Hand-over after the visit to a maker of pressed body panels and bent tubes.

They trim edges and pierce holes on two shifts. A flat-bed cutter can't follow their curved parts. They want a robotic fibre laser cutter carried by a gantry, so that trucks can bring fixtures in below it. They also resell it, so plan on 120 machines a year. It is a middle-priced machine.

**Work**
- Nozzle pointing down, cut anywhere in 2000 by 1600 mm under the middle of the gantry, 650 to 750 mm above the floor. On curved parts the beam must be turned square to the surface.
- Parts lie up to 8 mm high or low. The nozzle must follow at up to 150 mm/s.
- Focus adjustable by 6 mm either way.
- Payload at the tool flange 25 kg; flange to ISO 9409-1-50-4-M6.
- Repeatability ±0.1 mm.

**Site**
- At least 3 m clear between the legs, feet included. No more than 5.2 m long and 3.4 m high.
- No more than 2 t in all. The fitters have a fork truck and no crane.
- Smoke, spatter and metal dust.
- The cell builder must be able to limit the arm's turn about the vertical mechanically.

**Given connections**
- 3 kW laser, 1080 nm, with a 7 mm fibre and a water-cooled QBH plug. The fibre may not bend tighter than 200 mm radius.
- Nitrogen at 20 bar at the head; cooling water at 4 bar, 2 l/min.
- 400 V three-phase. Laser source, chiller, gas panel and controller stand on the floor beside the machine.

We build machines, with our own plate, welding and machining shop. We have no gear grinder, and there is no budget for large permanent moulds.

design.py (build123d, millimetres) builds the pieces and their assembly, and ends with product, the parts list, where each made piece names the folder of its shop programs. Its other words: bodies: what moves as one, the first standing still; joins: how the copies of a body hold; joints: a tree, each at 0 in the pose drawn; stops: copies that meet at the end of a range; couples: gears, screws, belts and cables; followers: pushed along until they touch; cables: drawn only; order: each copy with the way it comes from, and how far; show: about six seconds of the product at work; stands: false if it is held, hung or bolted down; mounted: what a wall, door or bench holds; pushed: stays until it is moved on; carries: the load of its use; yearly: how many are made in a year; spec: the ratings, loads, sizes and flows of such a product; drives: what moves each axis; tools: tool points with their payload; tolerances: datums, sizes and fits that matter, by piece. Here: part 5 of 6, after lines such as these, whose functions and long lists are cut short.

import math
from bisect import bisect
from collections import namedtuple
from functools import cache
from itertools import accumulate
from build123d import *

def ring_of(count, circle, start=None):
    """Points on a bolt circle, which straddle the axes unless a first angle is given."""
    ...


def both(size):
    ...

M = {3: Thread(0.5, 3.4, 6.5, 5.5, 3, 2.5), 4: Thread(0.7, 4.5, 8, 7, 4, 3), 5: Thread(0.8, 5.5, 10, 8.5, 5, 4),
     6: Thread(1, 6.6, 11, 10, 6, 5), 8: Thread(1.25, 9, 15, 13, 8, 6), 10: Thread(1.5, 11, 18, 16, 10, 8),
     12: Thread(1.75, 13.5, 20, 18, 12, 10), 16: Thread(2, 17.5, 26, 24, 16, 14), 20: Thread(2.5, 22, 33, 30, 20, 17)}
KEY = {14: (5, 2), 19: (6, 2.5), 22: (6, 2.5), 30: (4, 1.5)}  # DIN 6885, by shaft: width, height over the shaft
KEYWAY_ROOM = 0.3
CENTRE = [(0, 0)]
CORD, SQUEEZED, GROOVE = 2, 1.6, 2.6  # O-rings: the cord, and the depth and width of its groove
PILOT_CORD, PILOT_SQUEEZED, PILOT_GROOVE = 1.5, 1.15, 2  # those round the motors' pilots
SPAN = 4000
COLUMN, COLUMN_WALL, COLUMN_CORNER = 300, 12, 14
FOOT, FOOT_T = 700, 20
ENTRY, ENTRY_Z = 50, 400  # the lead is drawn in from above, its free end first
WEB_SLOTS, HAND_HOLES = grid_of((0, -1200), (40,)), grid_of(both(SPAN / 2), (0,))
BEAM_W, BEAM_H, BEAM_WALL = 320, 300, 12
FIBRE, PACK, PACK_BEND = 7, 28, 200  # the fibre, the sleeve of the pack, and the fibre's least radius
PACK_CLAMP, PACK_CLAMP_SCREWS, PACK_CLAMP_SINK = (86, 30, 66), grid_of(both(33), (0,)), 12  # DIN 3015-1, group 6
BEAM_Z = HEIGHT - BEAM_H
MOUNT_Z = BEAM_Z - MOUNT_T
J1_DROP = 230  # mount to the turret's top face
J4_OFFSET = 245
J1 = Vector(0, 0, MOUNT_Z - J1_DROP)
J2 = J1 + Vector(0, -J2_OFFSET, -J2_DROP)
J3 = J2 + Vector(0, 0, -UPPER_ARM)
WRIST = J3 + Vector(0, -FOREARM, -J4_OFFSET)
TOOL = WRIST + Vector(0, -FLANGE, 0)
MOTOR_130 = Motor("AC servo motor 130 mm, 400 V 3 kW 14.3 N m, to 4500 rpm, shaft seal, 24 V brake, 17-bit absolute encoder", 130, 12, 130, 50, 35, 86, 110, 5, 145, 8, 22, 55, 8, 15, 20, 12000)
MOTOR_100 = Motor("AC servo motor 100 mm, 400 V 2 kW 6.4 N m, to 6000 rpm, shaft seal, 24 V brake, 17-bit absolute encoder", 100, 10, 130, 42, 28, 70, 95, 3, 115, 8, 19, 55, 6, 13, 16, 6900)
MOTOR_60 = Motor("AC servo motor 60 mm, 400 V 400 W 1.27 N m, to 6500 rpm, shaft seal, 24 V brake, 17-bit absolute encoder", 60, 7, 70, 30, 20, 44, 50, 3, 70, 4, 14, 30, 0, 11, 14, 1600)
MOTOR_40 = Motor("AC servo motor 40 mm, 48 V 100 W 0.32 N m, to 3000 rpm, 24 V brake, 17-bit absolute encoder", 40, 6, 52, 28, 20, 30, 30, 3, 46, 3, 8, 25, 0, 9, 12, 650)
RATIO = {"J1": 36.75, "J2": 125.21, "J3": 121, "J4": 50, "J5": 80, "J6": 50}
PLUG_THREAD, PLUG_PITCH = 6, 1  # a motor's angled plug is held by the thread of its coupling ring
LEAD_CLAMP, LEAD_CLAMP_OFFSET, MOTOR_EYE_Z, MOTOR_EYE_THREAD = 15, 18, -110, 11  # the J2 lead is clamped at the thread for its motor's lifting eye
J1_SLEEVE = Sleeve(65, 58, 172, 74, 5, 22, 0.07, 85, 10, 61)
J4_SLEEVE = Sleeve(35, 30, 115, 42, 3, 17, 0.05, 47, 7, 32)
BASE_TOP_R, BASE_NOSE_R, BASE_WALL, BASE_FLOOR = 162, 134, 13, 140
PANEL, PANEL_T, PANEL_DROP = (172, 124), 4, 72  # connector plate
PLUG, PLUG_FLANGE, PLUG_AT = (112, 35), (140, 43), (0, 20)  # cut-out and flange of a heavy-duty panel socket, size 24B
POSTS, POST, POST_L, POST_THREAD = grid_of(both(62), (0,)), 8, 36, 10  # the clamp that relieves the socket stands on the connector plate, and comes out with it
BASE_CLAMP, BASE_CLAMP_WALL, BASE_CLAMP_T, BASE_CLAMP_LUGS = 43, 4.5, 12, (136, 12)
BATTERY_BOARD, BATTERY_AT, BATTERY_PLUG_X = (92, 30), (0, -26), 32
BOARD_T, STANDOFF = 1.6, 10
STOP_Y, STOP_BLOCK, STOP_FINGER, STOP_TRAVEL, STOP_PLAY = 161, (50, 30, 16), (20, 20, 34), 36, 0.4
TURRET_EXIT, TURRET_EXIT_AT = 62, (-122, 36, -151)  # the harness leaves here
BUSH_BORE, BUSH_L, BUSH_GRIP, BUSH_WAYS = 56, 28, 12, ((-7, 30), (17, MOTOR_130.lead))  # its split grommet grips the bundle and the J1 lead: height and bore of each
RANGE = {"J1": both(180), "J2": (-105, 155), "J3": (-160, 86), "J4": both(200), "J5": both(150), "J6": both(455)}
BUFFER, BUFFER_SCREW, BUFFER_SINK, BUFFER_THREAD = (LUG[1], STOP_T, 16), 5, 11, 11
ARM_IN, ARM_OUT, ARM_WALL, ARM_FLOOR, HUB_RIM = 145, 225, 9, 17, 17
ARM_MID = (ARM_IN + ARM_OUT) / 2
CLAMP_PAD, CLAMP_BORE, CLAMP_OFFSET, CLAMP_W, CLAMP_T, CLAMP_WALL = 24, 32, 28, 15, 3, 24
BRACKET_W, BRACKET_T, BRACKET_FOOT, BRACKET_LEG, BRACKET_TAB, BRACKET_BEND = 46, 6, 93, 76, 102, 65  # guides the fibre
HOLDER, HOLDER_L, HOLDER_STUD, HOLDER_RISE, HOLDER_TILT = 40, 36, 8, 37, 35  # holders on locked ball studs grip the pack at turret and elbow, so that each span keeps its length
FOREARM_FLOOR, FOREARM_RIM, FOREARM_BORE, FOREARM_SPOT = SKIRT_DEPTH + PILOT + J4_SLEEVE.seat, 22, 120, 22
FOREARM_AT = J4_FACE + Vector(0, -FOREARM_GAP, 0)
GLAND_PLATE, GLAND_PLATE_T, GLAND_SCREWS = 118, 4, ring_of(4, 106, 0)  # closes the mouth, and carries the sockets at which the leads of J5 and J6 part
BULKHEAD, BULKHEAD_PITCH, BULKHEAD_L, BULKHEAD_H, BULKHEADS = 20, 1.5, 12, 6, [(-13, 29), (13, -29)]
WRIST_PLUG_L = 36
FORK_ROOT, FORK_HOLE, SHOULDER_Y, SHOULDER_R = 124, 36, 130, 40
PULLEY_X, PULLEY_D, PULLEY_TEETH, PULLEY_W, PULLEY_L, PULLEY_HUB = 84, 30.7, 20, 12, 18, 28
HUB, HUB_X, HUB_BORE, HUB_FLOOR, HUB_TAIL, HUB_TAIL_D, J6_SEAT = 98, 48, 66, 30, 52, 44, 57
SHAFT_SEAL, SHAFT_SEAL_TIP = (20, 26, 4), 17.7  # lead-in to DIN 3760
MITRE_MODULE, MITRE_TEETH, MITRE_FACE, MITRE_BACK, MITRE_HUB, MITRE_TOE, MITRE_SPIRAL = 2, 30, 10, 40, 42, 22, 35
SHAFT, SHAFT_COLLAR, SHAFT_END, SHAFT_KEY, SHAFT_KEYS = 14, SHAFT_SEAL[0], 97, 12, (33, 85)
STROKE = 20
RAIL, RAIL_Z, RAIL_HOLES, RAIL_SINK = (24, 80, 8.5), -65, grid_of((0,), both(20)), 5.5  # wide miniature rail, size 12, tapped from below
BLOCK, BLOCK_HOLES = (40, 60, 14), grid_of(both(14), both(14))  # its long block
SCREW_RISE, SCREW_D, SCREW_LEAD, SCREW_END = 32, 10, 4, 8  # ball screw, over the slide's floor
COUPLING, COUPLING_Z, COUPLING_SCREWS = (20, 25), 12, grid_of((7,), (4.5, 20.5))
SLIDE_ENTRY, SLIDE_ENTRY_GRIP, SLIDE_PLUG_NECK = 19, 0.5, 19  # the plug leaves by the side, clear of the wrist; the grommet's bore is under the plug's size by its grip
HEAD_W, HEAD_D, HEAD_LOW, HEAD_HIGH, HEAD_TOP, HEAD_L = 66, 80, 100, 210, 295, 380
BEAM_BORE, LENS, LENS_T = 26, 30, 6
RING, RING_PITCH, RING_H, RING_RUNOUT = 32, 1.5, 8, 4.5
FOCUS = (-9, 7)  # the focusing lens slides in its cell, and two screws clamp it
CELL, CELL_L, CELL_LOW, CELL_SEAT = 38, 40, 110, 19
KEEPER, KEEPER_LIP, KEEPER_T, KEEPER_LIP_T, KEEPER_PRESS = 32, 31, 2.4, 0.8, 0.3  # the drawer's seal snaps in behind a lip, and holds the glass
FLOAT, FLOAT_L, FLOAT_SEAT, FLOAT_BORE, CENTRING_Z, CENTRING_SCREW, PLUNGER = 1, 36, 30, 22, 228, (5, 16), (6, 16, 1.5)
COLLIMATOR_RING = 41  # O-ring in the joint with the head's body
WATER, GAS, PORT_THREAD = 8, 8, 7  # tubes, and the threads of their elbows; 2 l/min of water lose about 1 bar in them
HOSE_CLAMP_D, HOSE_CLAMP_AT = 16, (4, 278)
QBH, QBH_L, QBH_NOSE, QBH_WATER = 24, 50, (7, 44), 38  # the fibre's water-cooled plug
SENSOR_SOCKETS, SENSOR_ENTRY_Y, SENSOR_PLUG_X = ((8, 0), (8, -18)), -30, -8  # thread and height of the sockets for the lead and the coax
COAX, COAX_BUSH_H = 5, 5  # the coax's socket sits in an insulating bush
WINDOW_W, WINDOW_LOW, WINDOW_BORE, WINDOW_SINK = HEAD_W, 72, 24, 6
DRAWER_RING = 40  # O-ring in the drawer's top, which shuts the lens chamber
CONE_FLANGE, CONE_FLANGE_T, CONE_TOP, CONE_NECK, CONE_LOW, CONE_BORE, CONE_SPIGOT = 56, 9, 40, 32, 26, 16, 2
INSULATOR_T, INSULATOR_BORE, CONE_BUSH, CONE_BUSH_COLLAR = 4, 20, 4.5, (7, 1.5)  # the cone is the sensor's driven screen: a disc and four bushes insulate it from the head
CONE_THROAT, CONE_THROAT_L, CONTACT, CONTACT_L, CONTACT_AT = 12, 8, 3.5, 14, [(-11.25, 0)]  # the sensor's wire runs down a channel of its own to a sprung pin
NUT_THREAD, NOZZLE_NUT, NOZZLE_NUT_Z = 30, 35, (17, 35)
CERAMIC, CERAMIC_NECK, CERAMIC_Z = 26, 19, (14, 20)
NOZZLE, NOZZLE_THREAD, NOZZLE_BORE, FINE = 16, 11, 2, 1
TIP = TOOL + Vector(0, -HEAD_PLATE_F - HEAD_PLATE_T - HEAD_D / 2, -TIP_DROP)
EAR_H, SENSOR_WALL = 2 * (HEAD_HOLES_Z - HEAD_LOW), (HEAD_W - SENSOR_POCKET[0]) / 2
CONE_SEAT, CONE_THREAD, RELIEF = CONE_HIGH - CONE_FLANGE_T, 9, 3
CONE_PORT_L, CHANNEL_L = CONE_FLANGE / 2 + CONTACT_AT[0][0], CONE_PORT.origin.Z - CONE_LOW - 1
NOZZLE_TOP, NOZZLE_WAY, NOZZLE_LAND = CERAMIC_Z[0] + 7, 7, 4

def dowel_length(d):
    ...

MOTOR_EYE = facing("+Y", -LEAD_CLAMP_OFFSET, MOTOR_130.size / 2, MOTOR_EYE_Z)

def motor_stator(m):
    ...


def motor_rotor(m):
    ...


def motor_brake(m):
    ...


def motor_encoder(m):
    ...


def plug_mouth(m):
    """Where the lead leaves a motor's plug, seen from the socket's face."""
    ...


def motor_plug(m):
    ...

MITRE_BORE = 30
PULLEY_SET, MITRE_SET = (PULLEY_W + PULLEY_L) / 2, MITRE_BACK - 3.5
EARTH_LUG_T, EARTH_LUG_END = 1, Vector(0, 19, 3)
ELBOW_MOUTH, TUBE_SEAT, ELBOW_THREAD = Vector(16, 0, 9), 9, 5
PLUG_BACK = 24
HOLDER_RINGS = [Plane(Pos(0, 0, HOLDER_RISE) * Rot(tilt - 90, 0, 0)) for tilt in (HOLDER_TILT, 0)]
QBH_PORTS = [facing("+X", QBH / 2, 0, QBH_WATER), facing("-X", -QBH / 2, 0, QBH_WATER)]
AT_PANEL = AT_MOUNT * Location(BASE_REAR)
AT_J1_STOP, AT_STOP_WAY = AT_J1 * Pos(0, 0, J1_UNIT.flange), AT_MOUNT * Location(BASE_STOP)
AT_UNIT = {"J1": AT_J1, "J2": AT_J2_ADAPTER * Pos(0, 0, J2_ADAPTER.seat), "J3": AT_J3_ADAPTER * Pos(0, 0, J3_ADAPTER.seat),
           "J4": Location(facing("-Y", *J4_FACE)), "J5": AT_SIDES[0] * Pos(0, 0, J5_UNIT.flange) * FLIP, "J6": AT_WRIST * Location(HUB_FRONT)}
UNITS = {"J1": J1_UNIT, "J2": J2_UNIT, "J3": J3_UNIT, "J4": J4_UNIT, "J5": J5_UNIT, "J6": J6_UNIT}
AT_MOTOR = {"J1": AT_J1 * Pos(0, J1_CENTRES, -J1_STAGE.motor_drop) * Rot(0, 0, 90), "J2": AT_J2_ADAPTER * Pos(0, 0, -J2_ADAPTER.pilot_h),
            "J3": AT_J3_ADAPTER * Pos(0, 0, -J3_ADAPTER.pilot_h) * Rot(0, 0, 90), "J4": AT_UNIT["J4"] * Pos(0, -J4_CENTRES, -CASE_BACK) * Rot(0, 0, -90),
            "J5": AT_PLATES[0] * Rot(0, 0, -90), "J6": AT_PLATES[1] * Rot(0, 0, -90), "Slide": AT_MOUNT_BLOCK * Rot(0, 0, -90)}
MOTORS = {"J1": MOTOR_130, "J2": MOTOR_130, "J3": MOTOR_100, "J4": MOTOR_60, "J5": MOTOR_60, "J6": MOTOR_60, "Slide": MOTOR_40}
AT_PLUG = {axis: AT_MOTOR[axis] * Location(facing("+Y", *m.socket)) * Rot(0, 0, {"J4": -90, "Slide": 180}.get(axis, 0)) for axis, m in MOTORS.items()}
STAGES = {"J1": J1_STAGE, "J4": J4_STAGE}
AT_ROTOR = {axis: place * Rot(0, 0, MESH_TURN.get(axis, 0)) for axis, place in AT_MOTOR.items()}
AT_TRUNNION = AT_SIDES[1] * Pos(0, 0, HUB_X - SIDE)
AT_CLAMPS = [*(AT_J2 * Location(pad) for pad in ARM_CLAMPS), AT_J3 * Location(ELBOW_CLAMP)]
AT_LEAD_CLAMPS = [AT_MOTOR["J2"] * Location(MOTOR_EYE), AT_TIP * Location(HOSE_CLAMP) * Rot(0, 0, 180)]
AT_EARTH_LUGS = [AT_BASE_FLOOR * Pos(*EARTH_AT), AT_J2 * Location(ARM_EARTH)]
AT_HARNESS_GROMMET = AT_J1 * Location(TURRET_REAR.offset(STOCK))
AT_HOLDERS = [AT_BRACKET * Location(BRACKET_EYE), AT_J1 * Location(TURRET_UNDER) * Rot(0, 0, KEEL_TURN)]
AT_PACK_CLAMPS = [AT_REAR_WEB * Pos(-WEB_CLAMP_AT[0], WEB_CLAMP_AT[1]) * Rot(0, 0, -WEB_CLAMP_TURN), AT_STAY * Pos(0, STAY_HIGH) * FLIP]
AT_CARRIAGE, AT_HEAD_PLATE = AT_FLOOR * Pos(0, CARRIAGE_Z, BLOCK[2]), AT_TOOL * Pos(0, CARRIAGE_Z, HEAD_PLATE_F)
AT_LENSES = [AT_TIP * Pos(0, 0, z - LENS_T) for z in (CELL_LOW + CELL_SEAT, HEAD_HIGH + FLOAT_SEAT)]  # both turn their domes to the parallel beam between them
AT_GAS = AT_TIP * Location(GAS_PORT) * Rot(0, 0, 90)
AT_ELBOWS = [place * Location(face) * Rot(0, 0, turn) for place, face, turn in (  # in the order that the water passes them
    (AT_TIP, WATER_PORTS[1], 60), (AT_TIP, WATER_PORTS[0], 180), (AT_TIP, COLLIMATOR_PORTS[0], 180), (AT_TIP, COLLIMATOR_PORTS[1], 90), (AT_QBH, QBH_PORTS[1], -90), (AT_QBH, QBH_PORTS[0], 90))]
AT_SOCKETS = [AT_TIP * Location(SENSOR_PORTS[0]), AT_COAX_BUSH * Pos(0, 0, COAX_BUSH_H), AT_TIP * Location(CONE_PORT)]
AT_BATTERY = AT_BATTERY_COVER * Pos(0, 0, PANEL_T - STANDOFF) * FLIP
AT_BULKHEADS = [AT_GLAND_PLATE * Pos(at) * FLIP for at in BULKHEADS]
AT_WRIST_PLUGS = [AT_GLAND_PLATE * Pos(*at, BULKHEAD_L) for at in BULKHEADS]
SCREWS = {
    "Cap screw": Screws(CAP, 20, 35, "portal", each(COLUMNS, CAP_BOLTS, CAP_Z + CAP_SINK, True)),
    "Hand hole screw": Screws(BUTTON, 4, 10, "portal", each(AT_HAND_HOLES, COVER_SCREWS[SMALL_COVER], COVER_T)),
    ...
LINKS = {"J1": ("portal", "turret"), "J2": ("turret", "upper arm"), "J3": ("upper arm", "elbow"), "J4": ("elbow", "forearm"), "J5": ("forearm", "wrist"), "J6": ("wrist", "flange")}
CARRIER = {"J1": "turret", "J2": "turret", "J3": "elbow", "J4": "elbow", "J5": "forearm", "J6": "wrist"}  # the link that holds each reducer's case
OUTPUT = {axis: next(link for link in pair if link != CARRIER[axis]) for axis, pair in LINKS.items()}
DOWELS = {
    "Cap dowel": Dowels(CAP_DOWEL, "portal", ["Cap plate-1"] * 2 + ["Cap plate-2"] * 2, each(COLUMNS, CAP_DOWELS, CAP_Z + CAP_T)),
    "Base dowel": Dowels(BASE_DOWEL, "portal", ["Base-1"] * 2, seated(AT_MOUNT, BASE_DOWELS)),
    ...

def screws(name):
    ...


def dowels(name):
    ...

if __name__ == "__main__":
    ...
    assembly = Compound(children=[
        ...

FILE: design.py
        AT_MOTOR["J2"] * motor_encoder(MOTOR_130),  # J2 motor encoder-1
        AT_MOTOR["J3"] * motor_stator(MOTOR_100),  # J3 motor stator-1
        AT_ROTOR["J3"] * motor_rotor(MOTOR_100),  # J3 motor rotor-1
        AT_MOTOR["J3"] * motor_brake(MOTOR_100),  # J3 motor brake-1
        AT_MOTOR["J3"] * motor_encoder(MOTOR_100),  # J3 motor encoder-1
        AT_MOTOR["J4"] * motor_stator(MOTOR_60),  # J4 motor stator-1
        AT_ROTOR["J4"] * motor_rotor(MOTOR_60),  # J4 motor rotor-1
        AT_MOTOR["J4"] * motor_brake(MOTOR_60),  # J4 motor brake-1
        AT_MOTOR["J4"] * motor_encoder(MOTOR_60),  # J4 motor encoder-1
        AT_MOTOR["J5"] * motor_stator(MOTOR_60),  # J5 motor stator-1
        AT_ROTOR["J5"] * motor_rotor(MOTOR_60),  # J5 motor rotor-1
        AT_MOTOR["J5"] * motor_brake(MOTOR_60),  # J5 motor brake-1
        AT_MOTOR["J5"] * motor_encoder(MOTOR_60),  # J5 motor encoder-1
        AT_MOTOR["J6"] * motor_stator(MOTOR_60),  # J6 motor stator-1
        AT_ROTOR["J6"] * motor_rotor(MOTOR_60),  # J6 motor rotor-1
        AT_MOTOR["J6"] * motor_brake(MOTOR_60),  # J6 motor brake-1
        AT_MOTOR["J6"] * motor_encoder(MOTOR_60),  # J6 motor encoder-1
        AT_MOTOR["Slide"] * motor_stator(MOTOR_40),  # Slide motor stator-1
        AT_ROTOR["Slide"] * motor_rotor(MOTOR_40),  # Slide motor rotor-1
        AT_MOTOR["Slide"] * motor_brake(MOTOR_40),  # Slide motor brake-1
        AT_MOTOR["Slide"] * motor_encoder(MOTOR_40),  # Slide motor encoder-1
        AT_PLUG["J1"] * motor_plug(MOTOR_130),  # J1 connector-1
        AT_PLUG["J2"] * motor_plug(MOTOR_130),  # J2 connector-1
        AT_PLUG["J3"] * motor_plug(MOTOR_100),  # J3 connector-1
        AT_PLUG["J4"] * motor_plug(MOTOR_60),  # J4 connector-1
        AT_PLUG["J5"] * motor_plug(MOTOR_60),  # J5 connector-1
        AT_PLUG["J6"] * motor_plug(MOTOR_60),  # J6 connector-1
        AT_PLUG["Slide"] * motor_plug(MOTOR_40),  # Slide connector-1
        *dowels("Cap dowel"),  # Cap dowel
        *dowels("Base dowel"),  # Base dowel
        *dowels("J1 dowel"),  # J1 dowel
        *dowels("J2 dowel"),  # J2 dowel
        *dowels("J3 dowel"),  # J3 dowel
        *dowels("J4 dowel"),  # J4 dowel
        *dowels("J5 dowel"),  # J5 dowel
        *dowels("J6 dowel"),  # J6 dowel
        *dowels("Wrist dowel"),  # Wrist dowel
        *dowels("Flange dowel"),  # Flange dowel
        *dowels("Adapter dowel"),  # Adapter dowel
        *dowels("Slide dowel"),  # Slide dowel
        *dowels("Carriage dowel"),  # Carriage dowel
        *dowels("Head dowel"),  # Head dowel
        *dowels("Cone dowel"),  # Cone dowel
        *screws("Cap screw"),  # Cap screw
        *screws("Hand hole screw"),  # Hand hole screw
        *screws("Outlet plug"),  # Outlet plug
        *screws("Base screw"),  # Base screw
        *screws("Pocket screw"),  # Pocket screw
        *screws("Panel screw"),  # Panel screw
        *screws("Socket screw"),  # Socket screw
        *screws("Earth screw"),  # Earth screw
        *screws("Post screw"),  # Post screw
        *screws("Battery cover screw"),  # Battery cover screw
        *screws("Stop plate screw"),  # Stop plate screw
        *screws("Web clamp screw"),  # Web clamp screw
        *screws("Battery board screw"),  # Battery board screw
        *screws("J1 output screw"),  # J1 output screw
        *screws("J1 case screw"),  # J1 case screw
        *screws("J1 wheel screw"),  # J1 wheel screw
        *screws("J1 pinion screw"),  # J1 pinion screw
        *screws("J1 motor screw"),  # J1 motor screw
        *screws("Grease plug"),  # Grease plug
        *screws("J2 vent plug"),  # J2 vent plug
        *screws("J3 vent plug"),  # J3 vent plug
        *screws("J2 motor screw"),  # J2 motor screw
        *screws("J2 end screw"),  # J2 end screw
        *screws("J2 case screw"),  # J2 case screw
        *screws("J2 clamp screw"),  # J2 clamp screw
        *screws("J2 output screw"),  # J2 output screw
        *screws("J3 motor screw"),  # J3 motor screw
        *screws("J3 end screw"),  # J3 end screw
        *screws("J3 case screw"),  # J3 case screw
        *screws("J3 output screw"),  # J3 output screw
        *screws("J2 buffer screw"),  # J2 buffer screw
        *screws("J3 buffer screw"),  # J3 buffer screw
        *screws("Lug screw"),  # Lug screw
        *screws("Turret cover screw"),  # Turret cover screw
        *screws("Hub cover screw"),  # Hub cover screw
        *screws("Elbow cover screw"),  # Elbow cover screw
        *screws("Barrel cover screw"),  # Barrel cover screw
        *screws("Clamp screw"),  # Clamp screw
        *screws("Arm earth screw"),  # Arm earth screw
        *screws("Elbow clamp screw"),  # Elbow clamp screw
        *screws("J4 grease plug"),  # J4 grease plug
        *screws("Gear case screw"),  # Gear case screw
        *screws("Bracket screw"),  # Bracket screw
        *screws("J4 case screw"),  # J4 case screw
        *screws("J4 wheel screw"),  # J4 wheel screw
        *screws("J4 pinion screw"),  # J4 pinion screw
        *screws("J4 motor screw"),  # J4 motor screw
        *screws("J4 output screw"),  # J4 output screw
        *screws("Gland plate screw"),  # Gland plate screw
        *screws("Wrist screw"),  # Wrist screw
        *screws("J5 motor screw"),  # J5 motor screw
        *screws("J6 motor screw"),  # J6 motor screw
        *screws("J5 plate screw"),  # J5 plate screw
        *screws("J6 plate screw"),  # J6 plate screw
        *screws("J5 case screw"),  # J5 case screw
        *screws("J5 output screw"),  # J5 output screw
        *screws("Fill plug"),  # Fill plug
        *screws("Level plug"),  # Level plug
        *screws("Retainer screw"),  # Retainer screw
        *screws("Trunnion screw"),  # Trunnion screw
        *screws("Belt cover screw"),  # Belt cover screw
        *screws("Pulley screw"),  # Pulley screw
        *screws("Shaft gear screw"),  # Shaft gear screw
        *screws("Ring gear screw"),  # Ring gear screw
        *screws("J6 case screw"),  # J6 case screw
        *screws("J6 output screw"),  # J6 output screw
        *screws("Adapter screw"),  # Adapter screw
        *screws("Cheek screw"),  # Cheek screw
        *screws("Rail screw"),  # Rail screw
        *screws("Support screw"),  # Support screw
        *screws("Motor block screw"),  # Motor block screw
        *screws("Slide motor screw"),  # Slide motor screw
        *screws("Coupling screw"),  # Coupling screw
        *screws("Slide cover screw"),  # Slide cover screw
        *screws("Nut screw"),  # Nut screw
        *screws("Block screw"),  # Block screw
        *screws("Head plate screw"),  # Head plate screw
        *screws("Head screw"),  # Head screw
        *screws("Focus screw"),  # Focus screw
        *screws("Sensor board screw"),  # Sensor board screw

        *screws("Sensor cover screw"),  # Sensor cover screw
        *screws("Collimator screw"),  # Collimator screw
        *screws("Centring screw"),  # Centring screw
        *screws("Hose clamp screw"),  # Hose clamp screw
        *screws("Stay screw"),  # Stay screw
        *screws("Stay clamp screw"),  # Stay clamp screw
        *screws("Fibre socket screw"),  # Fibre socket screw
        *screws("Window screw"),  # Window screw
        *screws("Drawer screw"),  # Drawer screw
        *screws("Cone screw"),  # Cone screw
    ])


# ================================================================ leads and hoses
def spot(place, x=0, y=0, z=0):
    return (place * Pos(x, y, z)).position


def way_of(place):
    return Plane(place).z_dir


def beside(way, radius, across, turn=0):
    """A strand of a bundle that bends with that radius: its corners, each moved sideways by the same amount, at that angle round the bundle, and its own radius at each."""
    legs = [(b[1] - a[1]).normalized() for a, b in zip(way, way[1:])]
    shift = (Vector(1, 0, 0) - legs[0] * legs[0].X).normalized().rotate(Axis((0, 0, 0), legs[0]), turn) * across
    strand = []
    for (body, corner), before, after in zip(way, [legs[0], *legs], [*legs, legs[-1]]):
        mitre, inward = (before + after).normalized(), after - before * after.dot(before)
        strand.append((body, corner + shift - before * (shift.dot(mitre) / before.dot(mitre)), *([radius - shift.dot(inward) / inward.length] if inward.length > 1e-6 else [])))
        shift -= mitre * (2 * shift.dot(mitre))
    return strand


def lead(d, finish, corners, radius):
    """A cable along straight legs, with its corners rounded to their own radius or to this one."""
    radii, corners = [(*corner, radius)[2] for corner in corners], [corner[:2] for corner in corners]
    legs = [b[1] - a[1] for a, b in zip(corners, corners[1:])]
    ways = [leg.normalized() for leg in legs]
    spans = [0, *(r * math.tan(math.radians(a.get_angle(b)) / 2) for r, a, b in zip(radii[1:], ways, ways[1:])), 0]
    shares = [min(1, 0.98 * leg.length / (a + b + 1e-9)) for leg, a, b in zip(legs, spans, spans[1:])]
    through = [(*corners[0], ways[0])]
    for k, (body, corner) in enumerate(corners[1:-1], 1):
        before, after, span = ways[k - 1], ways[k], spans[k] * min(shares[k - 1], shares[k])
        if span < 1:
            through.append((body, corner, after))
            continue
        rise = span * math.tan(math.radians(before.get_angle(after)) / 4)
        through += [(body, corner - before * span, before), (body, corner + (after - before).normalized() * rise, (before + after).normalized()), (body, corner + after * span, after)]
    through.append((*corners[-1], ways[-1]))
    return {"d": d, "finish": finish, "through": [[body, [round(v, 2) for v in at], [round(v, 4) for v in way]] for body, at, way in through]}


def on(body, origin, *points):
    return [(body, origin + Vector(*p)) for p in points]


def into(body, axis, stand_off):
    """The last leg of a motor's lead, into its plug."""
    return [(body, spot(AT_PLUG[axis] * Location(plug_mouth(MOTORS[axis])), z=z)) for z in (stand_off, 0)]


def from_plug(x, y=0, out=30):
    return [("portal", spot(AT_PANEL, PLUG_AT[0] + x, PLUG_AT[1] + y, PANEL_T - PLUG_BACK - z)) for z in (0, out)]


def in_clamp(k, along=0):
    return ("upper arm" if k < 4 else "elbow", spot(AT_CLAMPS[k], -CLAMP_OFFSET, along, CLAMP_BORE / 2 + CLAMP_T))


def in_clamps(upper, lower):
    return [in_clamp(upper, 22), in_clamp(upper, -16), in_clamp(lower, 16), in_clamp(lower, -22)]


def in_lead_clamp(k, across=0, along=0, out=0):
    return (("turret", "head")[k], spot(AT_LEAD_CLAMPS[k], across - LEAD_CLAMP_OFFSET, along, (LEAD_CLAMP, HOSE_CLAMP_D)[k] / 2 + CLAMP_T + out))


def in_pack_clamp(k, *along):
    return [(("portal", "head")[k], spot(AT_PACK_CLAMPS[k], 0, y, PACK_CLAMP[2] / 2)) for y in along]


def in_holder(k, *along):
    return [(("elbow", "turret")[k], spot(AT_HOLDERS[k] * Location(HOLDER_RINGS[k]), z=z)) for z in along]


def in_grommet(k, *depths):
    return [("turret", spot(AT_HARNESS_GROMMET, 0, BUSH_WAYS[k][0], z)) for z in depths]


def into_elbow(place, stand_off=22):
    return [("head", spot(place, ELBOW_MOUTH.X + x, 0, ELBOW_MOUTH.Z)) for x in (stand_off, 0)]


def in_elbow(place):
    return list(spot(place, ELBOW_MOUTH.X - TUBE_SEAT - 2, 0, ELBOW_MOUTH.Z))


def at_socket(k, *heights):
    return [("head", spot(AT_SOCKETS[k], z=z)) for z in heights]


def into_lug(k, stand_off):
    return [(("portal", "upper arm")[k], spot(AT_EARTH_LUGS[k], *(EARTH_LUG_END + Vector(0, y, 0)))) for y in (stand_off, 0)]


def into_wrist_plug(k):
    return [("forearm", spot(AT_WRIST_PLUGS[k], z=WRIST_PLUG_L + z)) for z in (24, 0)]


def from_wrist_socket(k):
    return [("forearm", spot(AT_BULKHEADS[k], z=BULKHEAD_H))]


BUNDLE_R, BUNDLE_BEND, PACK_R, COIL_R, COIL_BEND = 8.6, 48, 8.2, 14, 62
BUNDLE_X = ARM_MID + CLAMP_OFFSET
J2_LOOP = [(-122, 230, -158), (-122, 330, -215), (-75, 365, -290), (5, 320, -290), (60, 250, -215), (125, 170, -175)]  # long enough to wrap the hub
SLEEVE_END, COIL_Z = on("turret", J1, (0, 0, J1_DROP - BASE_FLOOR - J1_SLEEVE.length + 12)), PLUG_AT[1] - PANEL_DROP
COIL = [*SLEEVE_END, *on("portal", Vector(0, 0, MOUNT_Z), (0, 0, -84), (-118, 80, -26), (-110, -66, -32), (0, -122, -42), (108, -60, COIL_Z), (108, 66, COIL_Z), (0, 98, COIL_Z)), from_plug(0)[0]]
TO_ARM = [*SLEEVE_END, *on("turret", J1, (0, 0, -136)), *in_grommet(0, -62), *on("turret", J1, *J2_LOOP),
          *on("upper arm", J2, (BUNDLE_X, 140, 45)), *in_clamps(0, 1)]
TRUNK = [*TO_ARM, *on("upper arm", J2, (BUNDLE_X, 208, -310), (BUNDLE_X, 208, -520)), *in_clamps(2, 3),
         *on("upper arm", J3, (BUNDLE_X + 12, 136, 40), (ARM_OUT + 22, 85, -2), (ARM_OUT + 22, 0, -4)),
         *on("elbow", J3, (ARM_OUT + 22, -180, -60)), in_clamp(4, 58), in_clamp(4, -62), *on("elbow", J3, (0, -290, -40), (0, -160, -22))]  # the window's edge is fettled round
TO_WRIST = [*TRUNK, *on("elbow", J3, (0, -160, -J4_OFFSET)), *on("forearm", FOREARM_AT, (0, -FOREARM_FLOOR - 25, 0))]
# Three spans, each gripped at both ends: 2.6 m hang in a loop from the beam and take J1's whole turn, 1.3 m take J2 and J3, and 1.3 m stand in an arch, on their own stiffness, and take the wrist.
PACK_WAY = [*on("portal", Vector(-SPAN / 2, 0, 0), (0, COLUMN / 2 + 30, FOOT_T + ENTRY_Z), (0, -60, FOOT_T + ENTRY_Z), (-30, 0, BEAM_Z + 180)),
            *on("portal", Vector(WEB_SLOTS[1][0], 0, BEAM_Z), (-170, 0, 180), (40, BEAM_W / 2 + PACK_CLAMP[2] / 2, 190)), *in_pack_clamp(0, 139, -100),
            *on("portal", J1, (-1030, 320, -820), (-720, 350, -1120)), *on("turret", J1, (-400, 240, -840)), *in_holder(1, 160, -140), *on("upper arm", J2, (310, -130, -320), (285, -70, -700)),
            *in_holder(0, 150, -190), *on("forearm", WRIST, (0, 0, 665)), *in_pack_clamp(1, -340, 40)]


def motor_lead(axis, corners):
    return lead(MOTORS[axis].lead, "black rubber", corners, 3.1 * MOTORS[axis].lead)


def in_base(turn, across=COIL_R):
    """From the socket through its clamp, once round the base's cavity, and down the sleeve."""
    return beside(COIL, COIL_BEND, across, turn)[::-1]


def in_trunk(turn, way=TRUNK):
    return beside(way, BUNDLE_BEND, BUNDLE_R, turn)[1:]


def slack(start, step):
    """A loose turn in the forearm, which takes the twist of J4."""
    return on("forearm", FOREARM_AT, *[(r * math.cos(turn := math.radians(start + step * k)), -110 - 27 * k, r * math.sin(turn)) for k, r in enumerate((25, 42, 48, 48, 46))])


def in_pack(d, k, *tail):
    return lead(d, "dark grey plastic", [*beside(PACK_WAY, PACK_BEND, PACK_R, PACK_TURN + 72 * k), *tail], 4 * d)


def down_the_head(across, out):
    return [in_lead_clamp(1, across, along, out) for along in (-120, 30)]


PACK_TURN, SOCKET_TO_BOARD = 116, -HEAD_W / 2 - SENSOR_PLUG_X + 6
# Rails, all from the controller's cabinet, which also holds the fuses, the amplifiers, the contactors and the two-channel stop circuit:
#   400 V three-phase from one amplifier to each of J1 to J6: 28 A peak for J1 and J2 (2.5 mm2), 18 A for J3 (1.5 mm2), 4 A for J4 to J6 (0.75 mm2);
#   48 V, 9 A peak, from the height controller to the slide motor (0.75 mm2);
#   24 V, 4 A, through the brake contactor to the seven brakes; 5 V, 0.7 A, to the seven encoders, with 3.6 V for J1 to J6 from the battery board while it is off;
#   12 V, 50 mA, from the height controller to the sensor board, which reports the nozzle's gap on an RS-485 pair.
# One torsion-rated hybrid lead runs from the panel socket to each of the arm's motors: three phases, earth, a brake pair, and the encoder's supply, battery and data pairs.
# A loose coil in the base gives each over a metre between its grips at J1, for 180 degrees a metre. Those of J5 and J6 part at the wrist, with straight plugs that pass J4's sleeve.
# Each motor's earth core earths the link that carries it. The upper arm and the base have earth wires of their own, and the head is earthed through the braid of the sensor's lead.
# The coax's screen is not earth: the sensor board drives it, with the shells of both sockets and the cone, about 70 pF in all, as a guard round the nozzle's wire.
# The head is served from outside the arm, by a pack of fibre, gas tube, two water tubes, and the leads of slide and sensor. No water or gas enters base or arm.
# A stop button or the cell's door switch drops the contactors, sets the brakes and shuts the laser off; nothing starts again until it is reset.
CABLES = [
    motor_lead("J1", [*in_base(180), *on("turret", J1, (-COIL_R - 4, 0, -120)), *in_grommet(1, -66, 30), *into("turret", "J1", 98)]),
    motor_lead("J2", [*in_base(300), *on("turret", J1, (7, -12, -106)), in_lead_clamp(0, 0, 90), in_lead_clamp(0), *into("turret", "J2", 20)]),
    motor_lead("J3", [*in_base(120), *in_trunk(225)[:-1], *into("elbow", "J3", 104)]),
    motor_lead("J4", [*in_base(60), *in_trunk(315, TO_WRIST)[:-2], *on("elbow", J3, (10, -160, -130)), *into("elbow", "J4", 80)]),
    motor_lead("J5", [*in_base(0), *in_trunk(45, TO_WRIST), *slack(130, 60), *into_wrist_plug(0)]),
    motor_lead("J6", [*in_base(240), *in_trunk(135, TO_WRIST), *slack(235, 78), *into_wrist_plug(1)]),
    *[motor_lead(axis, [*from_wrist_socket(k), *into("forearm", axis, 34)]) for k, axis in enumerate(("J5", "J6"))],
    lead(4, "green plastic", [*in_base(0, 0), *beside(TO_ARM, BUNDLE_BEND, 0)[1:], *into_lug(1, 22)], 14),  # earth of the upper arm
    lead(4, "green plastic", [*from_plug(48, -12, 45), *on("portal", Vector(0, 0, MOUNT_Z), (-20, 135, -112), (45, 100, -112), (-35, 100, -120)), *into_lug(0, 16)], 14),  # earth of base and portal
    lead(3, "black rubber", [*[("portal", spot(AT_BATTERY, BATTERY_PLUG_X, 0, z)) for z in (BOARD_T + 6, 42)], *on("portal", Vector(0, 0, MOUNT_Z), (60, 156, -108), (60, 168, -84), (-34, 168, -84)),
                             *from_plug(34, -12, 12)[::-1]], 10),  # long enough to draw the battery's cover out
    lead(FIBRE, "dark grey plastic", [*PACK_WAY[:-1], *on("head", TIP, (0, 0, HEAD_L + QBH_L))], PACK_BEND),  # process fibre
    in_pack(MOTOR_40.lead, 0, *on("head", TIP, (-46, 26, HEAD_L + 62)), *into("flange", "Slide", 36)),
    in_pack(WATER, 1, *into_elbow(AT_ELBOWS[5], 14)),  # water out
    in_pack(5, 3, *down_the_head(0, 5.3), *at_socket(0, 36, 12)),  # gap sensor
    in_pack(GAS, 2, *down_the_head(-4, 0), *into_elbow(AT_GAS, 50)),  # cutting gas, in PA12 tube for 40 bar: 23 bar at the gas panel leave about 20 at the nozzle
    in_pack(WATER, 4, *down_the_head(4, 0), *into_elbow(AT_ELBOWS[0], 36)),  # water in
    lead(WATER, "dark grey plastic", [*into_elbow(AT_ELBOWS[1], 36)[::-1], *into_elbow(AT_ELBOWS[2], 33)], 30),  # from the head's body to the collimator
    lead(WATER, "dark grey plastic", [*into_elbow(AT_ELBOWS[3], 66)[::-1], *into_elbow(AT_ELBOWS[4], 16)], 24),  # and on to the fibre's plug
    lead(3, "black rubber", at_socket(0, 1 - SENSOR_WALL, SOCKET_TO_BOARD), 9),  # the sockets' own leads, to the sensor board
    lead(2, "black rubber", at_socket(1, -6, SOCKET_TO_BOARD - COAX_BUSH_H), 6),
    lead(2, "black rubber", [*at_socket(1, 10, 21), *at_socket(2, 30, 10)], 10),  # coax to the sensor cone
    lead(1, "white plastic", [*at_socket(2, -6, -CONE_PORT_L), *on("head", TIP, (*CONTACT_AT[0], CONE_LOW + 1 + CONTACT_L))], 3),  # on to the contact pin, in PTFE
]


# ================================================================ the product
WHITE, DARK, BRIGHT = "white paint", "#2e2d2c paint", "aluminium"
S235, IRON, A356, AL6061, AL5052, DC01, GEAR_STEEL = ("mild steel S235", "ductile iron", "aluminium A356", "aluminium 6061-T6", "aluminium 5052-H32", "steel DC01", "case-hardening steel 16MnCr5")
C45, CRMO, STAINLESS, PHENOLIC = "steel C45", "alloy steel 42CrMo4", "stainless steel 303", "phenolic laminate"


def made(material, finish, *names):
    return {name: {"folder": name.lower().replace(" ", "_"), "material": material, "finish": finish} for name in names}


def thread(male, d, start, end, pitch=None):
    return {"male": male, "d": d, "pitch": pitch or M[d].pitch, "from": list(start), "to": list(end)}


def threads(m, points, start, end):
    return [thread(False, m, (x, y, start), (x, y, end)) for x, y in points]


def bought(what, finish, grams, material="steel", *listed):
    return {"bought": what, "finish": finish, "grams": round(grams, 1), "material": material, **({"threads": list(listed)} if listed else {})}


def named(piece, *numbers):
    return [f"{piece}-{k}" for k in numbers]


def all_of(name):
    return named(name, *range(1, len({**SCREWS, **DOWELS}[name].places) + 1))


def motor_parts(axis):
    return [f"{axis} motor {part}-1" for part in ("stator", "rotor", "brake", "encoder")]


def reducer_parts(axis):
    return [f"{axis} reducer {part}-1" for part in ("case", "output", "input")]


GREASED = ("J1", "J2", "J3", "J4")  # their motors' shafts run in the gear grease
WASHED = ("J2", "J3", "J4", "J5")  # their output screws bear on aluminium
QBH_UNIT = "QBH fibre connector: bayonet receptacle and water-cooled plug, 2 l/min"
PIECES = {
    **made(S235, WHITE, "Foot plate", "Column", "Foot gusset", "Cap plate", "Seat plate", "Beam bottom", "Beam top", "Beam web", "Rear web", "Diaphragm", "Beam end", "Mount plate", "Mount gusset"),
    **made(IRON, DARK, "Base"), **made(S235, DARK, "Fork pocket"), **made(DC01, DARK, "Connector plate", "Battery cover"), **made(IRON, WHITE, "Turret"),
    **made(A356, WHITE, "Upper arm", "Elbow", "Forearm"), **made(A356, DARK, "Wrist housing", "Wrist body"), **made("PC-ABS", "#2e2d2c plastic", "Belt cover"),
    **made(AL6061, WHITE, "J2 adapter", "J3 adapter", "J4 gear case"), **made(AL5052, WHITE, "Large cover", "Small cover"), **made(S235, WHITE, "Fibre bracket"),
    **made(GEAR_STEEL, "blackened steel", "J1 wheel", "J1 pinion", "J4 wheel", "J4 pinion"), **made(C45, "blackened steel", "J1 sleeve", "J4 sleeve", "Trunnion"),
    **made(CRMO, "blackened steel", "Cross shaft", "Tool flange", "Stop lug", "Stop block"), **made(S235, "zinc steel", "Motor plate", "Gland plate", "Bearing retainer", "Pack stay"),
    **made(S235, "blackened steel", "J1 stop", "J2 stop", "J3 stop", "Stop plate"),
    **made(AL6061, BRIGHT, "Tool adapter", "Bracket cheek", "Slide body", "Slide motor block", "Carriage", "Head plate", "Head body", "Collimator block", "Window block", "Drawer", "Lens ring", "Lens cell", "Collimator cell"),
    **made(AL5052, BRIGHT, "Slide cover", "Sensor cover", "Focus slider"), **made(STAINLESS, "stainless steel", "Sensor cone", "Nozzle nut"), **made("copper", "chrome", "Nozzle"),
    **made("FR4", "green plastic", "Battery board", "Sensor board"), **made("felt", "grey felt", "Wiper"), **made("foam", "black rubber", "Slider gasket"),
    **made(PHENOLIC, "brown plastic", "Cone insulator"), **made("PA12", "white plastic", "J1 liner"),
    **{name: {"bought": f"{s.standard} M{s.m}x{s.length}"} for name, s in SCREWS.items() if not name.endswith("plug")},
    **{name: bought(f"taper plug M{s.m} with a hexagon socket, which tightens in its thread", "blackened steel", s.m / 3, "steel", thread(True, s.m, (0, 0, 0), (0, 0, -s.length)))
       for name, s in SCREWS.items() if name.endswith("plug")},
    **{name: {"bought": f"ISO2338 {pin.d}x{dowel_length(pin.d)}"} for name, pin in DOWELS.items()},
    **{f"{axis} {face} seal": {"bought": f"ORING {d}x{CORD}"} for axis, r in UNITS.items() for face, d in (("case", r.case_ring), ("output", r.out_ring)) if (axis, face) != ("J5", "case")},
    **{f"{axis} motor seal": {"bought": f"ORING {MOTORS[axis].pilot}x{PILOT_CORD}"} for axis in GREASED},
    **{f"{axis} washer": {"bought": f"ISO7089 M{UNITS[axis].out_screw}"} for axis in WASHED},
    **{f"{axis} connector": bought(f"keyed angled plug for a {m.lead} mm hybrid motor lead", "black plastic", 4 * m.lead, "zinc", thread(True, m.plug, (0, 0, 0), (0, 0, -PLUG_THREAD), PLUG_PITCH))
       for axis, m in MOTORS.items()},
    **{f"{axis} seal": bought(f"radial lip seal {s.outer} x {s.seal} x {s.seal_w}, NBR", "black rubber", s.seal / 4, "rubber NBR") for axis, s in (("J1", J1_SLEEVE), ("J4", J4_SLEEVE))},
    "Shaft seal": bought("radial lip seal {} x {} x {}, FKM".format(*SHAFT_SEAL), "black rubber", 2, "rubber FKM"),
    "Drawer seal": bought(f"pressure-energised window seal {WINDOW_BORE} x {KEEPER}, FKM, 25 bar", "black rubber", 1.4, "rubber FKM"),
    "Lens seal": {"bought": f"ORING {BEAM_BORE}x{CORD}"}, "Head seal": {"bought": f"ORING {WINDOW_BORE}x{CORD}"},
    "Cone seal": {"bought": f"ORING {CONE_THROAT}x{CORD}"}, "Trunnion seal": {"bought": f"ORING {HUB_BORE}x{CORD}"},
    "Insulator seal": {"bought": f"ORING {INSULATOR_BORE}x{CORD}"}, "Collimator seal": {"bought": f"ORING {COLLIMATOR_RING}x{CORD}"}, "Chamber seal": {"bought": f"ORING {DRAWER_RING}x{PILOT_CORD}"},
    "Shaft bearing inner": {"bought": "BEARING 6902"}, "Shaft bearing outer": {"bought": "BEARING 6902"}, "Standoff": {"bought": f"STANDOFF M3x{STANDOFF}"},
    "Wrist bearing inner": bought("ball bearing 6814-2RS", "steel", 50), "Wrist bearing outer": bought("ball bearing 6814-2RS", "steel", 85),
    "Key": bought("parallel key DIN 6885 A 5 x 5 x 12", "steel", 2), "Shim": bought("precision shim ring 14 x 19 x 1", "steel", 1),
    "Pulley": bought("timing pulley HTD 5M, 20 teeth, bore 14 with keyway", BRIGHT, 28, "aluminium", thread(False, 4, (PULLEY_HUB / 2, 0, PULLEY_SET), (SHAFT / 2 + 2.3, 0, PULLEY_SET))),
    "Belt": bought("toothed belt HTD 470-5M-9", "black rubber", 17, "rubber CR"),
    **{name: bought(f"ground spiral mitre gear, module 2, 30 teeth, {hand} hand, bore {d} with keyway", "blackened steel", grams, "steel", thread(False, 4, (MITRE_HUB / 2, 0, MITRE_SET), (d / 2 + KEY[d][1] + KEYWAY_ROOM, 0, MITRE_SET)))
       for name, hand, d, grams in (("Shaft gear", "right", SHAFT, 210), ("Ring gear", "left", MITRE_BORE, 150))},
    "Panel socket": bought("heavy-duty panel socket size 24B, 500 V, six modules: two of 3 x 40 A, two of 6 x 16 A, two of 25 x 4 A", "dark grey paint", 520, "aluminium"),
    **{name: bought(f"{kind} swivel elbow M{size} for {size} mm tube, {bar} bar", "nickel", 1.5 * size, "brass", thread(True, size, (0, 0, 0), (0, 0, -ELBOW_THREAD)))
       for name, kind, size, bar in (("Hose elbow", "push-in", WATER, 16), ("Gas elbow", "compression", GAS, 40))},
    "Wrist socket": bought("keyed 12-pole hybrid panel socket M20 x 1.5, rear mounting, sealed, with a lead to the motor's plug", "nickel", 30, "brass",
                           thread(True, BULKHEAD, (0, 0, 0), (0, 0, -BULKHEAD_L), BULKHEAD_PITCH), thread(False, MOTOR_60.plug, (0, 0, -BULKHEAD_L), (0, 0, PLUG_THREAD + 2 - BULKHEAD_L), PLUG_PITCH)),
    "Wrist plug": bought(f"keyed straight plug for a {MOTOR_60.lead} mm hybrid motor lead", "black plastic", 35, "zinc", thread(True, MOTOR_60.plug, (0, 0, 0), (0, 0, -PLUG_THREAD), PLUG_PITCH)),
    "Sensor socket": bought("sealed four-pin panel socket M8, with leads", "nickel", 8, "brass", thread(True, 8, (0, 0, 0), (0, 0, 1 - SENSOR_WALL))),
    "Contact pin": bought(f"sprung contact pin in an insulating sleeve for a {CONTACT} mm hole, 2 mm travel", "brass", 0.4, "PTFE"),
    "Plunger": bought("spring plunger M6 with pin, 3 mm travel, 8 to 20 N", "blackened steel", 2.5, "steel", thread(True, PLUNGER[0], (0, 0, PLUNGER[2]), (0, 0, PLUNGER[1] + PLUNGER[2]))),
    "Coax socket": bought("SMB coax socket M5", "brass", 3, "brass", thread(True, COAX, (0, 0, 0), (0, 0, -6))),
    "Coax bush": bought("insulating threaded bush M8 to M5", "black plastic", 0.8, "PA6-GF30",
                        thread(True, SENSOR_SOCKETS[1][0], (0, 0, 0), (0, 0, 1 - SENSOR_WALL)), thread(False, COAX, (0, 0, COAX_BUSH_H), (0, 0, 1 - SENSOR_WALL))),
    "Cone bush": bought("insulating shoulder bush for M3, glass-filled PPS", "black plastic", 0.2, "PPS-GF40"),
    "Grease nipple": bought("grease nipple DIN 71412 M8", "zinc steel", 6, "steel", thread(True, 8, (0, 0, 0), (0, 0, -7))),
    "Harness clamp": bought(f"rubber-lined cable clamp DIN 3016, {CLAMP_BORE} mm", "zinc steel", 18), "Base clamp": bought(f"split strain relief clamp with a rubber insert, for a {BASE_CLAMP} mm bundle", "black plastic", 30, "PA6"),
    "Lead clamp": bought(f"rubber-lined cable clamp DIN 3016, {LEAD_CLAMP} mm", "zinc steel", 10), "Hose clamp": bought(f"rubber-lined cable clamp DIN 3016, {HOSE_CLAMP_D} mm", "zinc steel", 10),
    "Pack clamp": bought(f"split clamp DIN 3015-1, group 6, with a rubber insert for {PACK} mm", "black plastic", 110, "PP"),
    "Clamp post": bought(f"hexagon pillar M5 x {POST_L}, male and female", "zinc steel", 14, "steel", thread(True, 5, (0, 0, 0), (0, 0, -PANEL_T)), *threads(5, CENTRE, POST_L, POST_L - POST_THREAD - 2)),
    "Earth lug": bought("crimp ring terminal M6 for 4 mm2, tinned", "nickel", 2, "copper"),
    **{name: bought(f"split {kind} holder that grips a {PACK} mm hose pack, on a locking M8 ball stud", "black plastic", 60, "PA6", thread(True, HOLDER_STUD, (0, 0, 0), (0, 0, -stud)))
       for name, kind, stud in (("Pack holder", "angled", BRACKET_T), ("Turret holder", "straight", HOLDER_STUD))},
    "Column grommet": bought(f"split grommet for a {ENTRY} mm hole", "black rubber", 25, "rubber EPDM"),
    "Edge trim": bought("edge trim for 12 mm plate, cut to length", "black rubber", 55, "rubber EPDM"),
    **{f"{name} grommet": bought(f"{kind} grommet for a {hole} mm hole", "black rubber", grams, "rubber NBR") for name, kind, hole, grams in (
        ("Harness", "split two-way strain relief", TURRET_EXIT, 45), ("Fork", "blanking", FORK_HOLE, 12), ("Slide", "sleeve", SLIDE_ENTRY, 2))},
    "Spacer": bought("nylon spacer 3.2 x 6 x 3", "white plastic", 0.1, "PA6"),
    "Rail": bought("wide miniature linear guide size 12, long sealed block", "steel", 120, "steel", *threads(5, RAIL_HOLES, 0, RAIL[2])),
    "Rail block": bought("wide miniature linear guide size 12, long sealed block", "steel", 103, "steel", *threads(3, BLOCK_HOLES, BLOCK[2], BLOCK[2] - 4.5)),
    "Ball screw": bought("ball screw 10 x 4 with flanged nut", "steel", 50), "Ball nut": bought("ball screw 10 x 4 with flanged nut", "steel", 55),
    "Screw support": bought("fixed bearing unit, 8 mm bore, angular contact pair and lock nut", "blackened steel", 190),
    "Screw support ring": bought("fixed bearing unit, 8 mm bore, angular contact pair and lock nut", "steel", 40),
    "Coupling": bought("clamping bellows coupling 8 to 8 mm, 1.5 N m", BRIGHT, 16, "aluminium", *[thread(False, 3, (x, 0.5, z), (x, 7, z)) for x, z in COUPLING_SCREWS]),
    "Buffer": bought("polyurethane stop buffer {} x {} x {}, 95 Shore A, on a steel plate".format(*BUFFER), "black rubber", 24),
    "Focusing lens": bought("fused silica focusing lens 30 mm, f 125, 1080 nm", "clear", 10, "glass"), "Collimating lens": bought("fused silica collimating lens 30 mm, f 100, 1080 nm", "clear", 10, "glass"),
    "Cover glass": bought("protective window 28 x 6, 1080 nm", "clear", 8.1, "glass"), "Fibre socket": bought(QBH_UNIT, BRIGHT, 330, "aluminium"),
    "Fibre plug": bought(QBH_UNIT, "dark grey plastic", 160, "stainless steel", *[thread(False, WATER, face.origin, face.offset(-PORT_THREAD).origin) for face in QBH_PORTS]),
    "Ceramic ring": bought("ceramic nozzle holder M11 x 1 with contact pad", "white plastic", 12, "ceramic", thread(False, NOZZLE_THREAD, (0, 0, CERAMIC_Z[0]), (0, 0, CERAMIC_Z[0] + 9), FINE)),
}
for axis, m in MOTORS.items():
    held = {"stator": [thread(False, 6, MOTOR_EYE.origin, MOTOR_EYE.offset(-MOTOR_EYE_THREAD).origin)] if m is MOTOR_130 else [],
            "rotor": threads(m.end_screw, CENTRE, m.reach, m.reach - 2.5 * m.end_screw) if m.end_screw else [], "brake": [],
            "encoder": [thread(False, m.plug, m.socket, m.socket - Vector(0, PLUG_THREAD + 2, 0), PLUG_PITCH)]}
    for part, share, finish in (("stator", 0.6, "black paint"), ("rotor", 0.18, "steel"), ("brake", 0.17, "black paint"), ("encoder", 0.05, "black plastic")):
        PIECES[f"{axis} motor {part}"] = bought(m.name, finish, share * m.grams, "steel", *held[part])
MASS_SHARES = {"J1": (0.41, 0.49, 0.1), "J2": (0.36, 0.61, 0.03), "J3": (0.36, 0.6, 0.04), "J4": (0.22, 0.7, 0.08), "J5": (0.33, 0.55, 0.12), "J6": (0.21, 0.61, 0.18)}
for axis, r in UNITS.items():
    s, (case, output, inner) = STAGES.get(axis), MASS_SHARES[axis]
    PIECES[f"{axis} reducer case"] = bought(r.name, "blackened steel", case * r.grams)
    PIECES[f"{axis} reducer output"] = bought(r.name, "blackened steel", output * r.grams, "steel", *threads(r.out_screw, r.out_holes, r.height, r.height - r.thread))
    PIECES[f"{axis} reducer input"] = bought(r.name, "steel", inner * r.grams, "steel", *(threads(s.screw, ring_of(6, s.circle), -s.drop, 2 * s.screw - s.drop) if s else []))
for name, listed in {
        "Lens ring": thread(True, RING, (0, 0, 0), (0, 0, RING_H), RING_PITCH),
        "Lens cell": thread(False, RING, (0, 0, 0), (0, 0, CELL_SEAT - RING_RUNOUT), RING_PITCH),
        "Collimator cell": thread(False, RING, (0, 0, 0), (0, 0, FLOAT_SEAT - RING_RUNOUT), RING_PITCH),
        "Sensor cone": thread(True, NUT_THREAD, (0, 0, CONE_LOW), (0, 0, CONE_LOW + CONE_THREAD), FINE),
        "Nozzle nut": thread(False, NUT_THREAD, (0, 0, NOZZLE_NUT_Z[1]), (0, 0, CONE_LOW - 2 * FINE), FINE),
        "Nozzle": thread(True, NOZZLE_THREAD, (0, 0, NOZZLE_TOP), (0, 0, CERAMIC_Z[0] + 2), FINE)}.items():
    PIECES[name]["threads"] = [listed]
PIECES["Gland plate"]["threads"] = [thread(False, BULKHEAD, (x, y, 0), (x, y, GLAND_PLATE_T), BULKHEAD_PITCH) for x, y in BULKHEADS]

WASHERS = {axis: named(f"{axis} washer", *range(1, UNITS[axis].out_count + 1)) for axis in WASHED}

BODIES = {
    "portal": ["Base-1"], "stop block": ["Stop block-1"],
    "turret": ["Turret-1", "J1 stop-1", "Turret holder-1", "J1 seal-1", "Harness grommet-1", "Grease nipple-3", "Lead clamp-1", "J2 adapter-1", "J2 stop-1", *named("Buffer", 1, 2), "Large cover-1"],
    "upper arm": ["Upper arm-1", "Large cover-2", "Small cover-1", *named("Stop lug", 1, 2), *named("Grease nipple", 1, 2), *named("Harness clamp", 1, 2, 3, 4), "Earth lug-2", *WASHERS["J2"], *WASHERS["J3"]],
    "elbow": ["Elbow-1", "J3 adapter-1", "J3 stop-1", *named("Buffer", 3, 4), "J4 gear case-1", "J4 seal-1", "Fibre bracket-1", "Pack holder-1", "Harness clamp-5", *named("Small cover", 2, 3)],
    "forearm": ["Forearm-1", "J4 sleeve-1", *WASHERS["J4"], "Wrist housing-1", "Gland plate-1", *named("Wrist socket", 1, 2), *named("Wrist plug", 1, 2), "Fork grommet-1", "Wrist bearing outer-1", "Bearing retainer-1",
                *named("Motor plate", 1, 2), *named("Belt", 1, 2), *named("Belt cover", 1, 2)],
    "wrist": ["Wrist body-1", *WASHERS["J5"], "Trunnion-1", "Trunnion seal-1", "Wrist bearing inner-1", "Shaft seal-1", *named("Shaft bearing outer", 1, 2)],
    "flange": ["Tool flange-1", "Tool adapter-1", *named("Bracket cheek", 1, 2), "Slide body-1", "Slide cover-1", "Wiper-1", "Slide grommet-1", "Rail-1", "Screw support-1", "Slide motor block-1"],
    "head": ["Carriage-1", "Rail block-1", "Ball nut-1", "Head plate-1", "Head body-1", *named("Spacer", 1, 2, 3, 4), "Sensor board-1", "Sensor cover-1", "Sensor socket-1", *named("Coax socket", 1, 2),
             "Collimator block-1", "Collimator cell-1", *named("Plunger", 1, 2), "Collimating lens-1", "Lens seal-2", "Lens ring-2", *named("Cover glass", 1, 2), *named("Head seal", 1, 2),
             "Fibre socket-1", "Fibre plug-1", "Hose clamp-1", "Window block-1", "Drawer-1", "Drawer seal-1", "Gas elbow-1", *named("Hose elbow", *range(1, 7)),
             "Pack stay-1", "Pack clamp-2", "Collimator seal-1", "Chamber seal-1", "Slider gasket-1", "Cone insulator-1", "Insulator seal-1", *named("Cone bush", 1, 2, 3, 4), "Coax bush-1",
             "Sensor cone-1", "Contact pin-1", "Cone seal-1", "Ceramic ring-1", "Nozzle nut-1", "Nozzle-1"],
    "lens cell": ["Lens cell-1", "Focusing lens-1", "Lens seal-1", "Lens ring-1", "Focus slider-1"],
    "J1 input": ["J1 reducer input-1", "J1 wheel-1"], "J1 rotor": ["J1 pinion-1"], "J2 rotor": ["J2 reducer input-1"], "J3 rotor": ["J3 reducer input-1"],
    "J4 input": ["J4 reducer input-1", "J4 wheel-1"], "J4 rotor": ["J4 pinion-1"],
    "J5 input": ["J5 reducer input-1", "Pulley-2", "Pulley screw-2"], "J5 rotor": ["Pulley-1", "Pulley screw-1"],
    "J6 input": ["J6 reducer input-1", "Ring gear-1"], "J6 rotor": ["Pulley-3", "Pulley screw-3"],
    "cross shaft": ["Cross shaft-1", "Shaft gear-1", "Pulley-4", "Pulley screw-4", *named("Key", 1, 2), *named("Shim", 1, 2, 3), *named("Shaft bearing inner", 1, 2)],
    "Slide rotor": ["Ball screw-1", "Screw support ring-1", "Coupling-1"],
}
MOTOR_LINK = {**CARRIER, "J6": "forearm", "Slide": "flange"}
for axis in MOTORS:
    stator, rotor, brake, encoder = motor_parts(axis)
    BODIES[MOTOR_LINK[axis]] += [stator, brake, encoder, f"{axis} connector-1", *([f"{axis} motor seal-1"] if axis in GREASED else [])]
    BODIES[f"{axis} rotor"].append(rotor)
for axis in UNITS:
    BODIES[CARRIER[axis]] += [f"{axis} reducer case-1", *([f"{axis} case seal-1"] if axis != "J5" else [])]
    BODIES[OUTPUT[axis]] += [f"{axis} reducer output-1", f"{axis} output seal-1"]
for name, fastener in {**SCREWS, **DOWELS}.items():
    if fastener.body:
        BODIES[fastener.body] += all_of(name)


def joined(how, first, *others):
    return [[first, other, how] for other in others]


JOINS = [  # the portal is MAG welded, and the beam's long seams are ground flush
    *joined("weld", "Column-1", "Foot plate-1", "Cap plate-1", *named("Foot gusset", 1, 2, 3, 4)), *joined("weld", "Foot plate-1", *named("Foot gusset", 1, 2, 3, 4)),
    *joined("weld", "Column-2", "Foot plate-2", "Cap plate-2", *named("Foot gusset", 5, 6, 7, 8)), *joined("weld", "Foot plate-2", *named("Foot gusset", 5, 6, 7, 8)),
    *joined("weld", "Beam bottom-1", "Mount plate-1", *named("Seat plate", 1, 2)), *joined("weld", "Beam top-1", *named("Beam end", 1, 2)),
    *[join for plate in ("Beam bottom-1", "Beam web-1", "Rear web-1") for join in joined("weld", plate, *named("Diaphragm", *range(1, 7)), *named("Beam end", 1, 2))],
    *joined("weld", "Beam web-1", "Beam bottom-1", "Beam top-1", *named("Mount gusset", 1, 2)), *joined("weld", "Rear web-1", "Beam bottom-1", "Beam top-1", *named("Mount gusset", 3, 4)),
    *joined("weld", "Mount plate-1", *named("Mount gusset", 1, 2, 3, 4)),
    *[[pin, host, "press"] for name, pins in DOWELS.items() for pin, host in zip(all_of(name), pins.tight_in)],
    *joined("press", "Battery cover-1", *named("Standoff", 1, 2, 3, 4)), ["J1 sleeve-1", "Base-1", "press"], ["J4 sleeve-1", "Forearm-1", "press"],
    *joined("press", "Turret-1", "J1 seal-1", "Harness grommet-1"), ["J4 seal-1", "J4 gear case-1", "press"], ["Drawer seal-1", "Drawer-1", "snap"], ["Wiper-1", "Slide cover-1", "glue"],
    ["Column grommet-1", "Column-1", "press"], ["Column grommet-2", "Column-2", "press"], *joined("press", "Rear web-1", *named("Edge trim", 1, 2)),
    ["J1 liner-1", "J1 sleeve-1", "glue"], ["Slider gasket-1", "Head body-1", "glue"], ["Fork grommet-1", "Wrist housing-1", "press"], ["Slide grommet-1", "Slide body-1", "press"],
    ["Contact pin-1", "Sensor cone-1", "press"],
    *joined("press", "Trunnion-1", "Wrist bearing inner-1", "Shaft seal-1", *named("Shaft bearing outer", 1, 2)), ["Wrist bearing outer-1", "Wrist housing-1", "press"],
    *joined("press", "Cross shaft-1", *named("Shaft bearing inner", 1, 2)),
    ["Screw support ring-1", "Ball screw-1", "press"],  # the unit's own lock nut draws it against the screw's shoulder
    *joined("clamp", "Coupling-1", "Ball screw-1", "Slide motor rotor-1"),
]


def hinge(name, carrier, moves, at, axis, **more):
    return {"name": name, "type": "hinge", "on": carrier, "moves": moves, "at": list(at), "axis": [round(v) for v in axis], **more}


def spinning(body, carrier, place):
    return hinge(body, carrier, body, place.position, way_of(place))


UP, DOWN, LEFT, RIGHT, FRONT, BACK = (0, 0, 1), (0, 0, -1), (-1, 0, 0), (1, 0, 0), (0, -1, 0), (0, 1, 0)
# The ranges are those of the bare arm, and the controller limits J4, J5 and J6. With head and pack fitted it keeps J5 within 110 degrees, J4 and J6 within 180 each way,
# each span of the pack slack, arm and head clear of the base and the columns, and the elbow, where it swings far back, clear of the loop that hangs from the beam
JOINTS = [
    *[hinge(axis, *LINKS[axis], at, way, range=list(RANGE[axis])) for axis, at, way in (
        ("J1", J1, UP), ("J2", J2, LEFT), ("J3", J3, LEFT), ("J4", WRIST, FRONT), ("J5", WRIST, LEFT), ("J6", TOOL, FRONT))],
    {"name": "height", "type": "slide", "on": "flange", "moves": "head", "at": list(AT_CARRIAGE.position), "axis": list(UP), "range": list(both(STROKE / 2))},
    {"name": "focus", "type": "slide", "on": "head", "moves": "lens cell", "at": list(AT_LENSES[0].position), "axis": list(UP), "range": list(FOCUS), "holds_by": ["Focus slider-1", "Head body-1"]},
    {"name": "stop block", "type": "slide", "on": "portal", "moves": "stop block", "at": list(AT_STOP_WAY.position), "axis": list(RIGHT), "range": list(both(STOP_TRAVEL))},
    *[spinning(f"{axis} input", CARRIER[axis], AT_UNIT[axis]) for axis in ("J1", "J4", "J5", "J6")],
    spinning("cross shaft", "wrist", AT_TRUNNION),
    *[spinning(f"{axis} rotor", MOTOR_LINK[axis], place) for axis, place in AT_MOTOR.items()],
]
COUPLES = [
    *[{"follows": f"{axis} {'rotor' if axis in ('J2', 'J3') else 'input'}", "drive": axis, "ratio": sign * RATIO[axis], "unit": True,
       "between": [f"{axis} reducer input-1", f"{axis} reducer output-1"]} for axis, sign in zip(UNITS, (1, -1, 1, -1, -1, -1))],
    *[{"follows": f"{axis} rotor", "drive": f"{axis} input", "ratio": -s.wheel / s.pinion, "between": [f"{axis} pinion-1", f"{axis} wheel-1"]} for axis, s in STAGES.items()],
    {"follows": "J5 rotor", "drive": "J5 input", "between": ["Pulley-1", "Pulley-2"], "belt": "Belt-1"},
    {"follows": "cross shaft", "drive": "J6 input", "ratio": -1, "between": ["Shaft gear-1", "Ring gear-1"]},
    {"follows": "J6 rotor", "drive": "cross shaft", "between": ["Pulley-3", "Pulley-4"], "belt": "Belt-2"},
    {"follows": "Slide rotor", "drive": "height", "ratio": 360 / SCREW_LEAD, "unit": True, "between": ["Ball screw-1", "Ball nut-1"]},
]
# Rated: the lesser of the reducer's rating and the motor's torque through its gearing, at 80% for cycloidal and 70% for strain wave stages.
# Peak and speed are not for full reach: there the controller limits acceleration by the load, to keep the tilting moment within 2450 N m at J1 and 580 N m at J4.
DRIVES = [{"joint": joint, "by": motor_parts(axis)[:2], "rated": rated, "peak": peak, "speed": speed, "brake": True, **({"with": "J5"} if axis == "J6" else {})}
          for joint, axis, rated, peak, speed in (("J1", "J1", 980, 2450, 210), ("J2", "J2", 1430, 4000, 210), ("J3", "J3", 600, 1500, 265), ("J4", "J4", 70, 210, 420),
                                                  ("J5", "J5", 68, 175, 420), ("J6", "J6", 33, 73, 720), ("height", "Slide", 400, 1200, 200))]


def put(copies, way=None, travel=0):
    copies = [copies] if isinstance(copies, str) else copies
    return {"put": copies, **({"from": [round(v, 4) for v in way], "travel": travel} if way else {})}


def fasten(*names):
    """Steps for sets of screws or dowels, one for each direction that they come from."""
    steps = {}
    for name in names:
        fastener = {**SCREWS, **DOWELS}[name]
        travel = fastener.length + 8 if name in SCREWS else 2 * fastener.d
        for copy, place in zip(all_of(name), fastener.places):
            steps.setdefault((name, tuple(round(v, 3) + 0 for v in way_of(place))), put([], way_of(place), travel))["put"].append(copy)
    return list(steps.values())


def from_under(copies, y):
    """Screws that are brought in level and then raised."""
    return {"put": copies, "path": [[0, 0, -60], [0, y, 0]]}


def set_screw(k):
    return put(f"Pulley screw-{k}", way_of(SCREWS["Pulley screw"].places[k - 1]), 10)


def group(name, *steps):
    return {"group": name, "steps": list(steps)}


def column_steps(k):
    return group(f"column {k}", put(f"Foot plate-{k}"), put(f"Column-{k}", UP, 50),
                 *[put(f"Foot gusset-{4 * k - 3 + n}", UP, 50) for n in range(4)], put(f"Cap plate-{k}", UP, 50), put(named("Cap dowel", 2 * k - 1, 2 * k), UP, 30))


def spur_steps(axis, way):
    back = [-v for v in way]
    return [group(f"{axis} motor", put(motor_parts(axis)), put(f"{axis} motor seal-1", way, 60), put(f"{axis} pinion-1", way, 50), *fasten(f"{axis} pinion screw")),
            group(f"{axis} reducer", put(reducer_parts(axis)), put(f"{axis} wheel-1", back, 30), *fasten(f"{axis} wheel screw", f"{axis} dowel"),
                  put(f"{axis} case seal-1", back, 70), put(f"{axis} output seal-1", way, 20))]


def plugged(axis, travel=PLUG_THREAD + 2):
    return put(f"{axis} connector-1", way_of(AT_PLUG[axis]), travel)
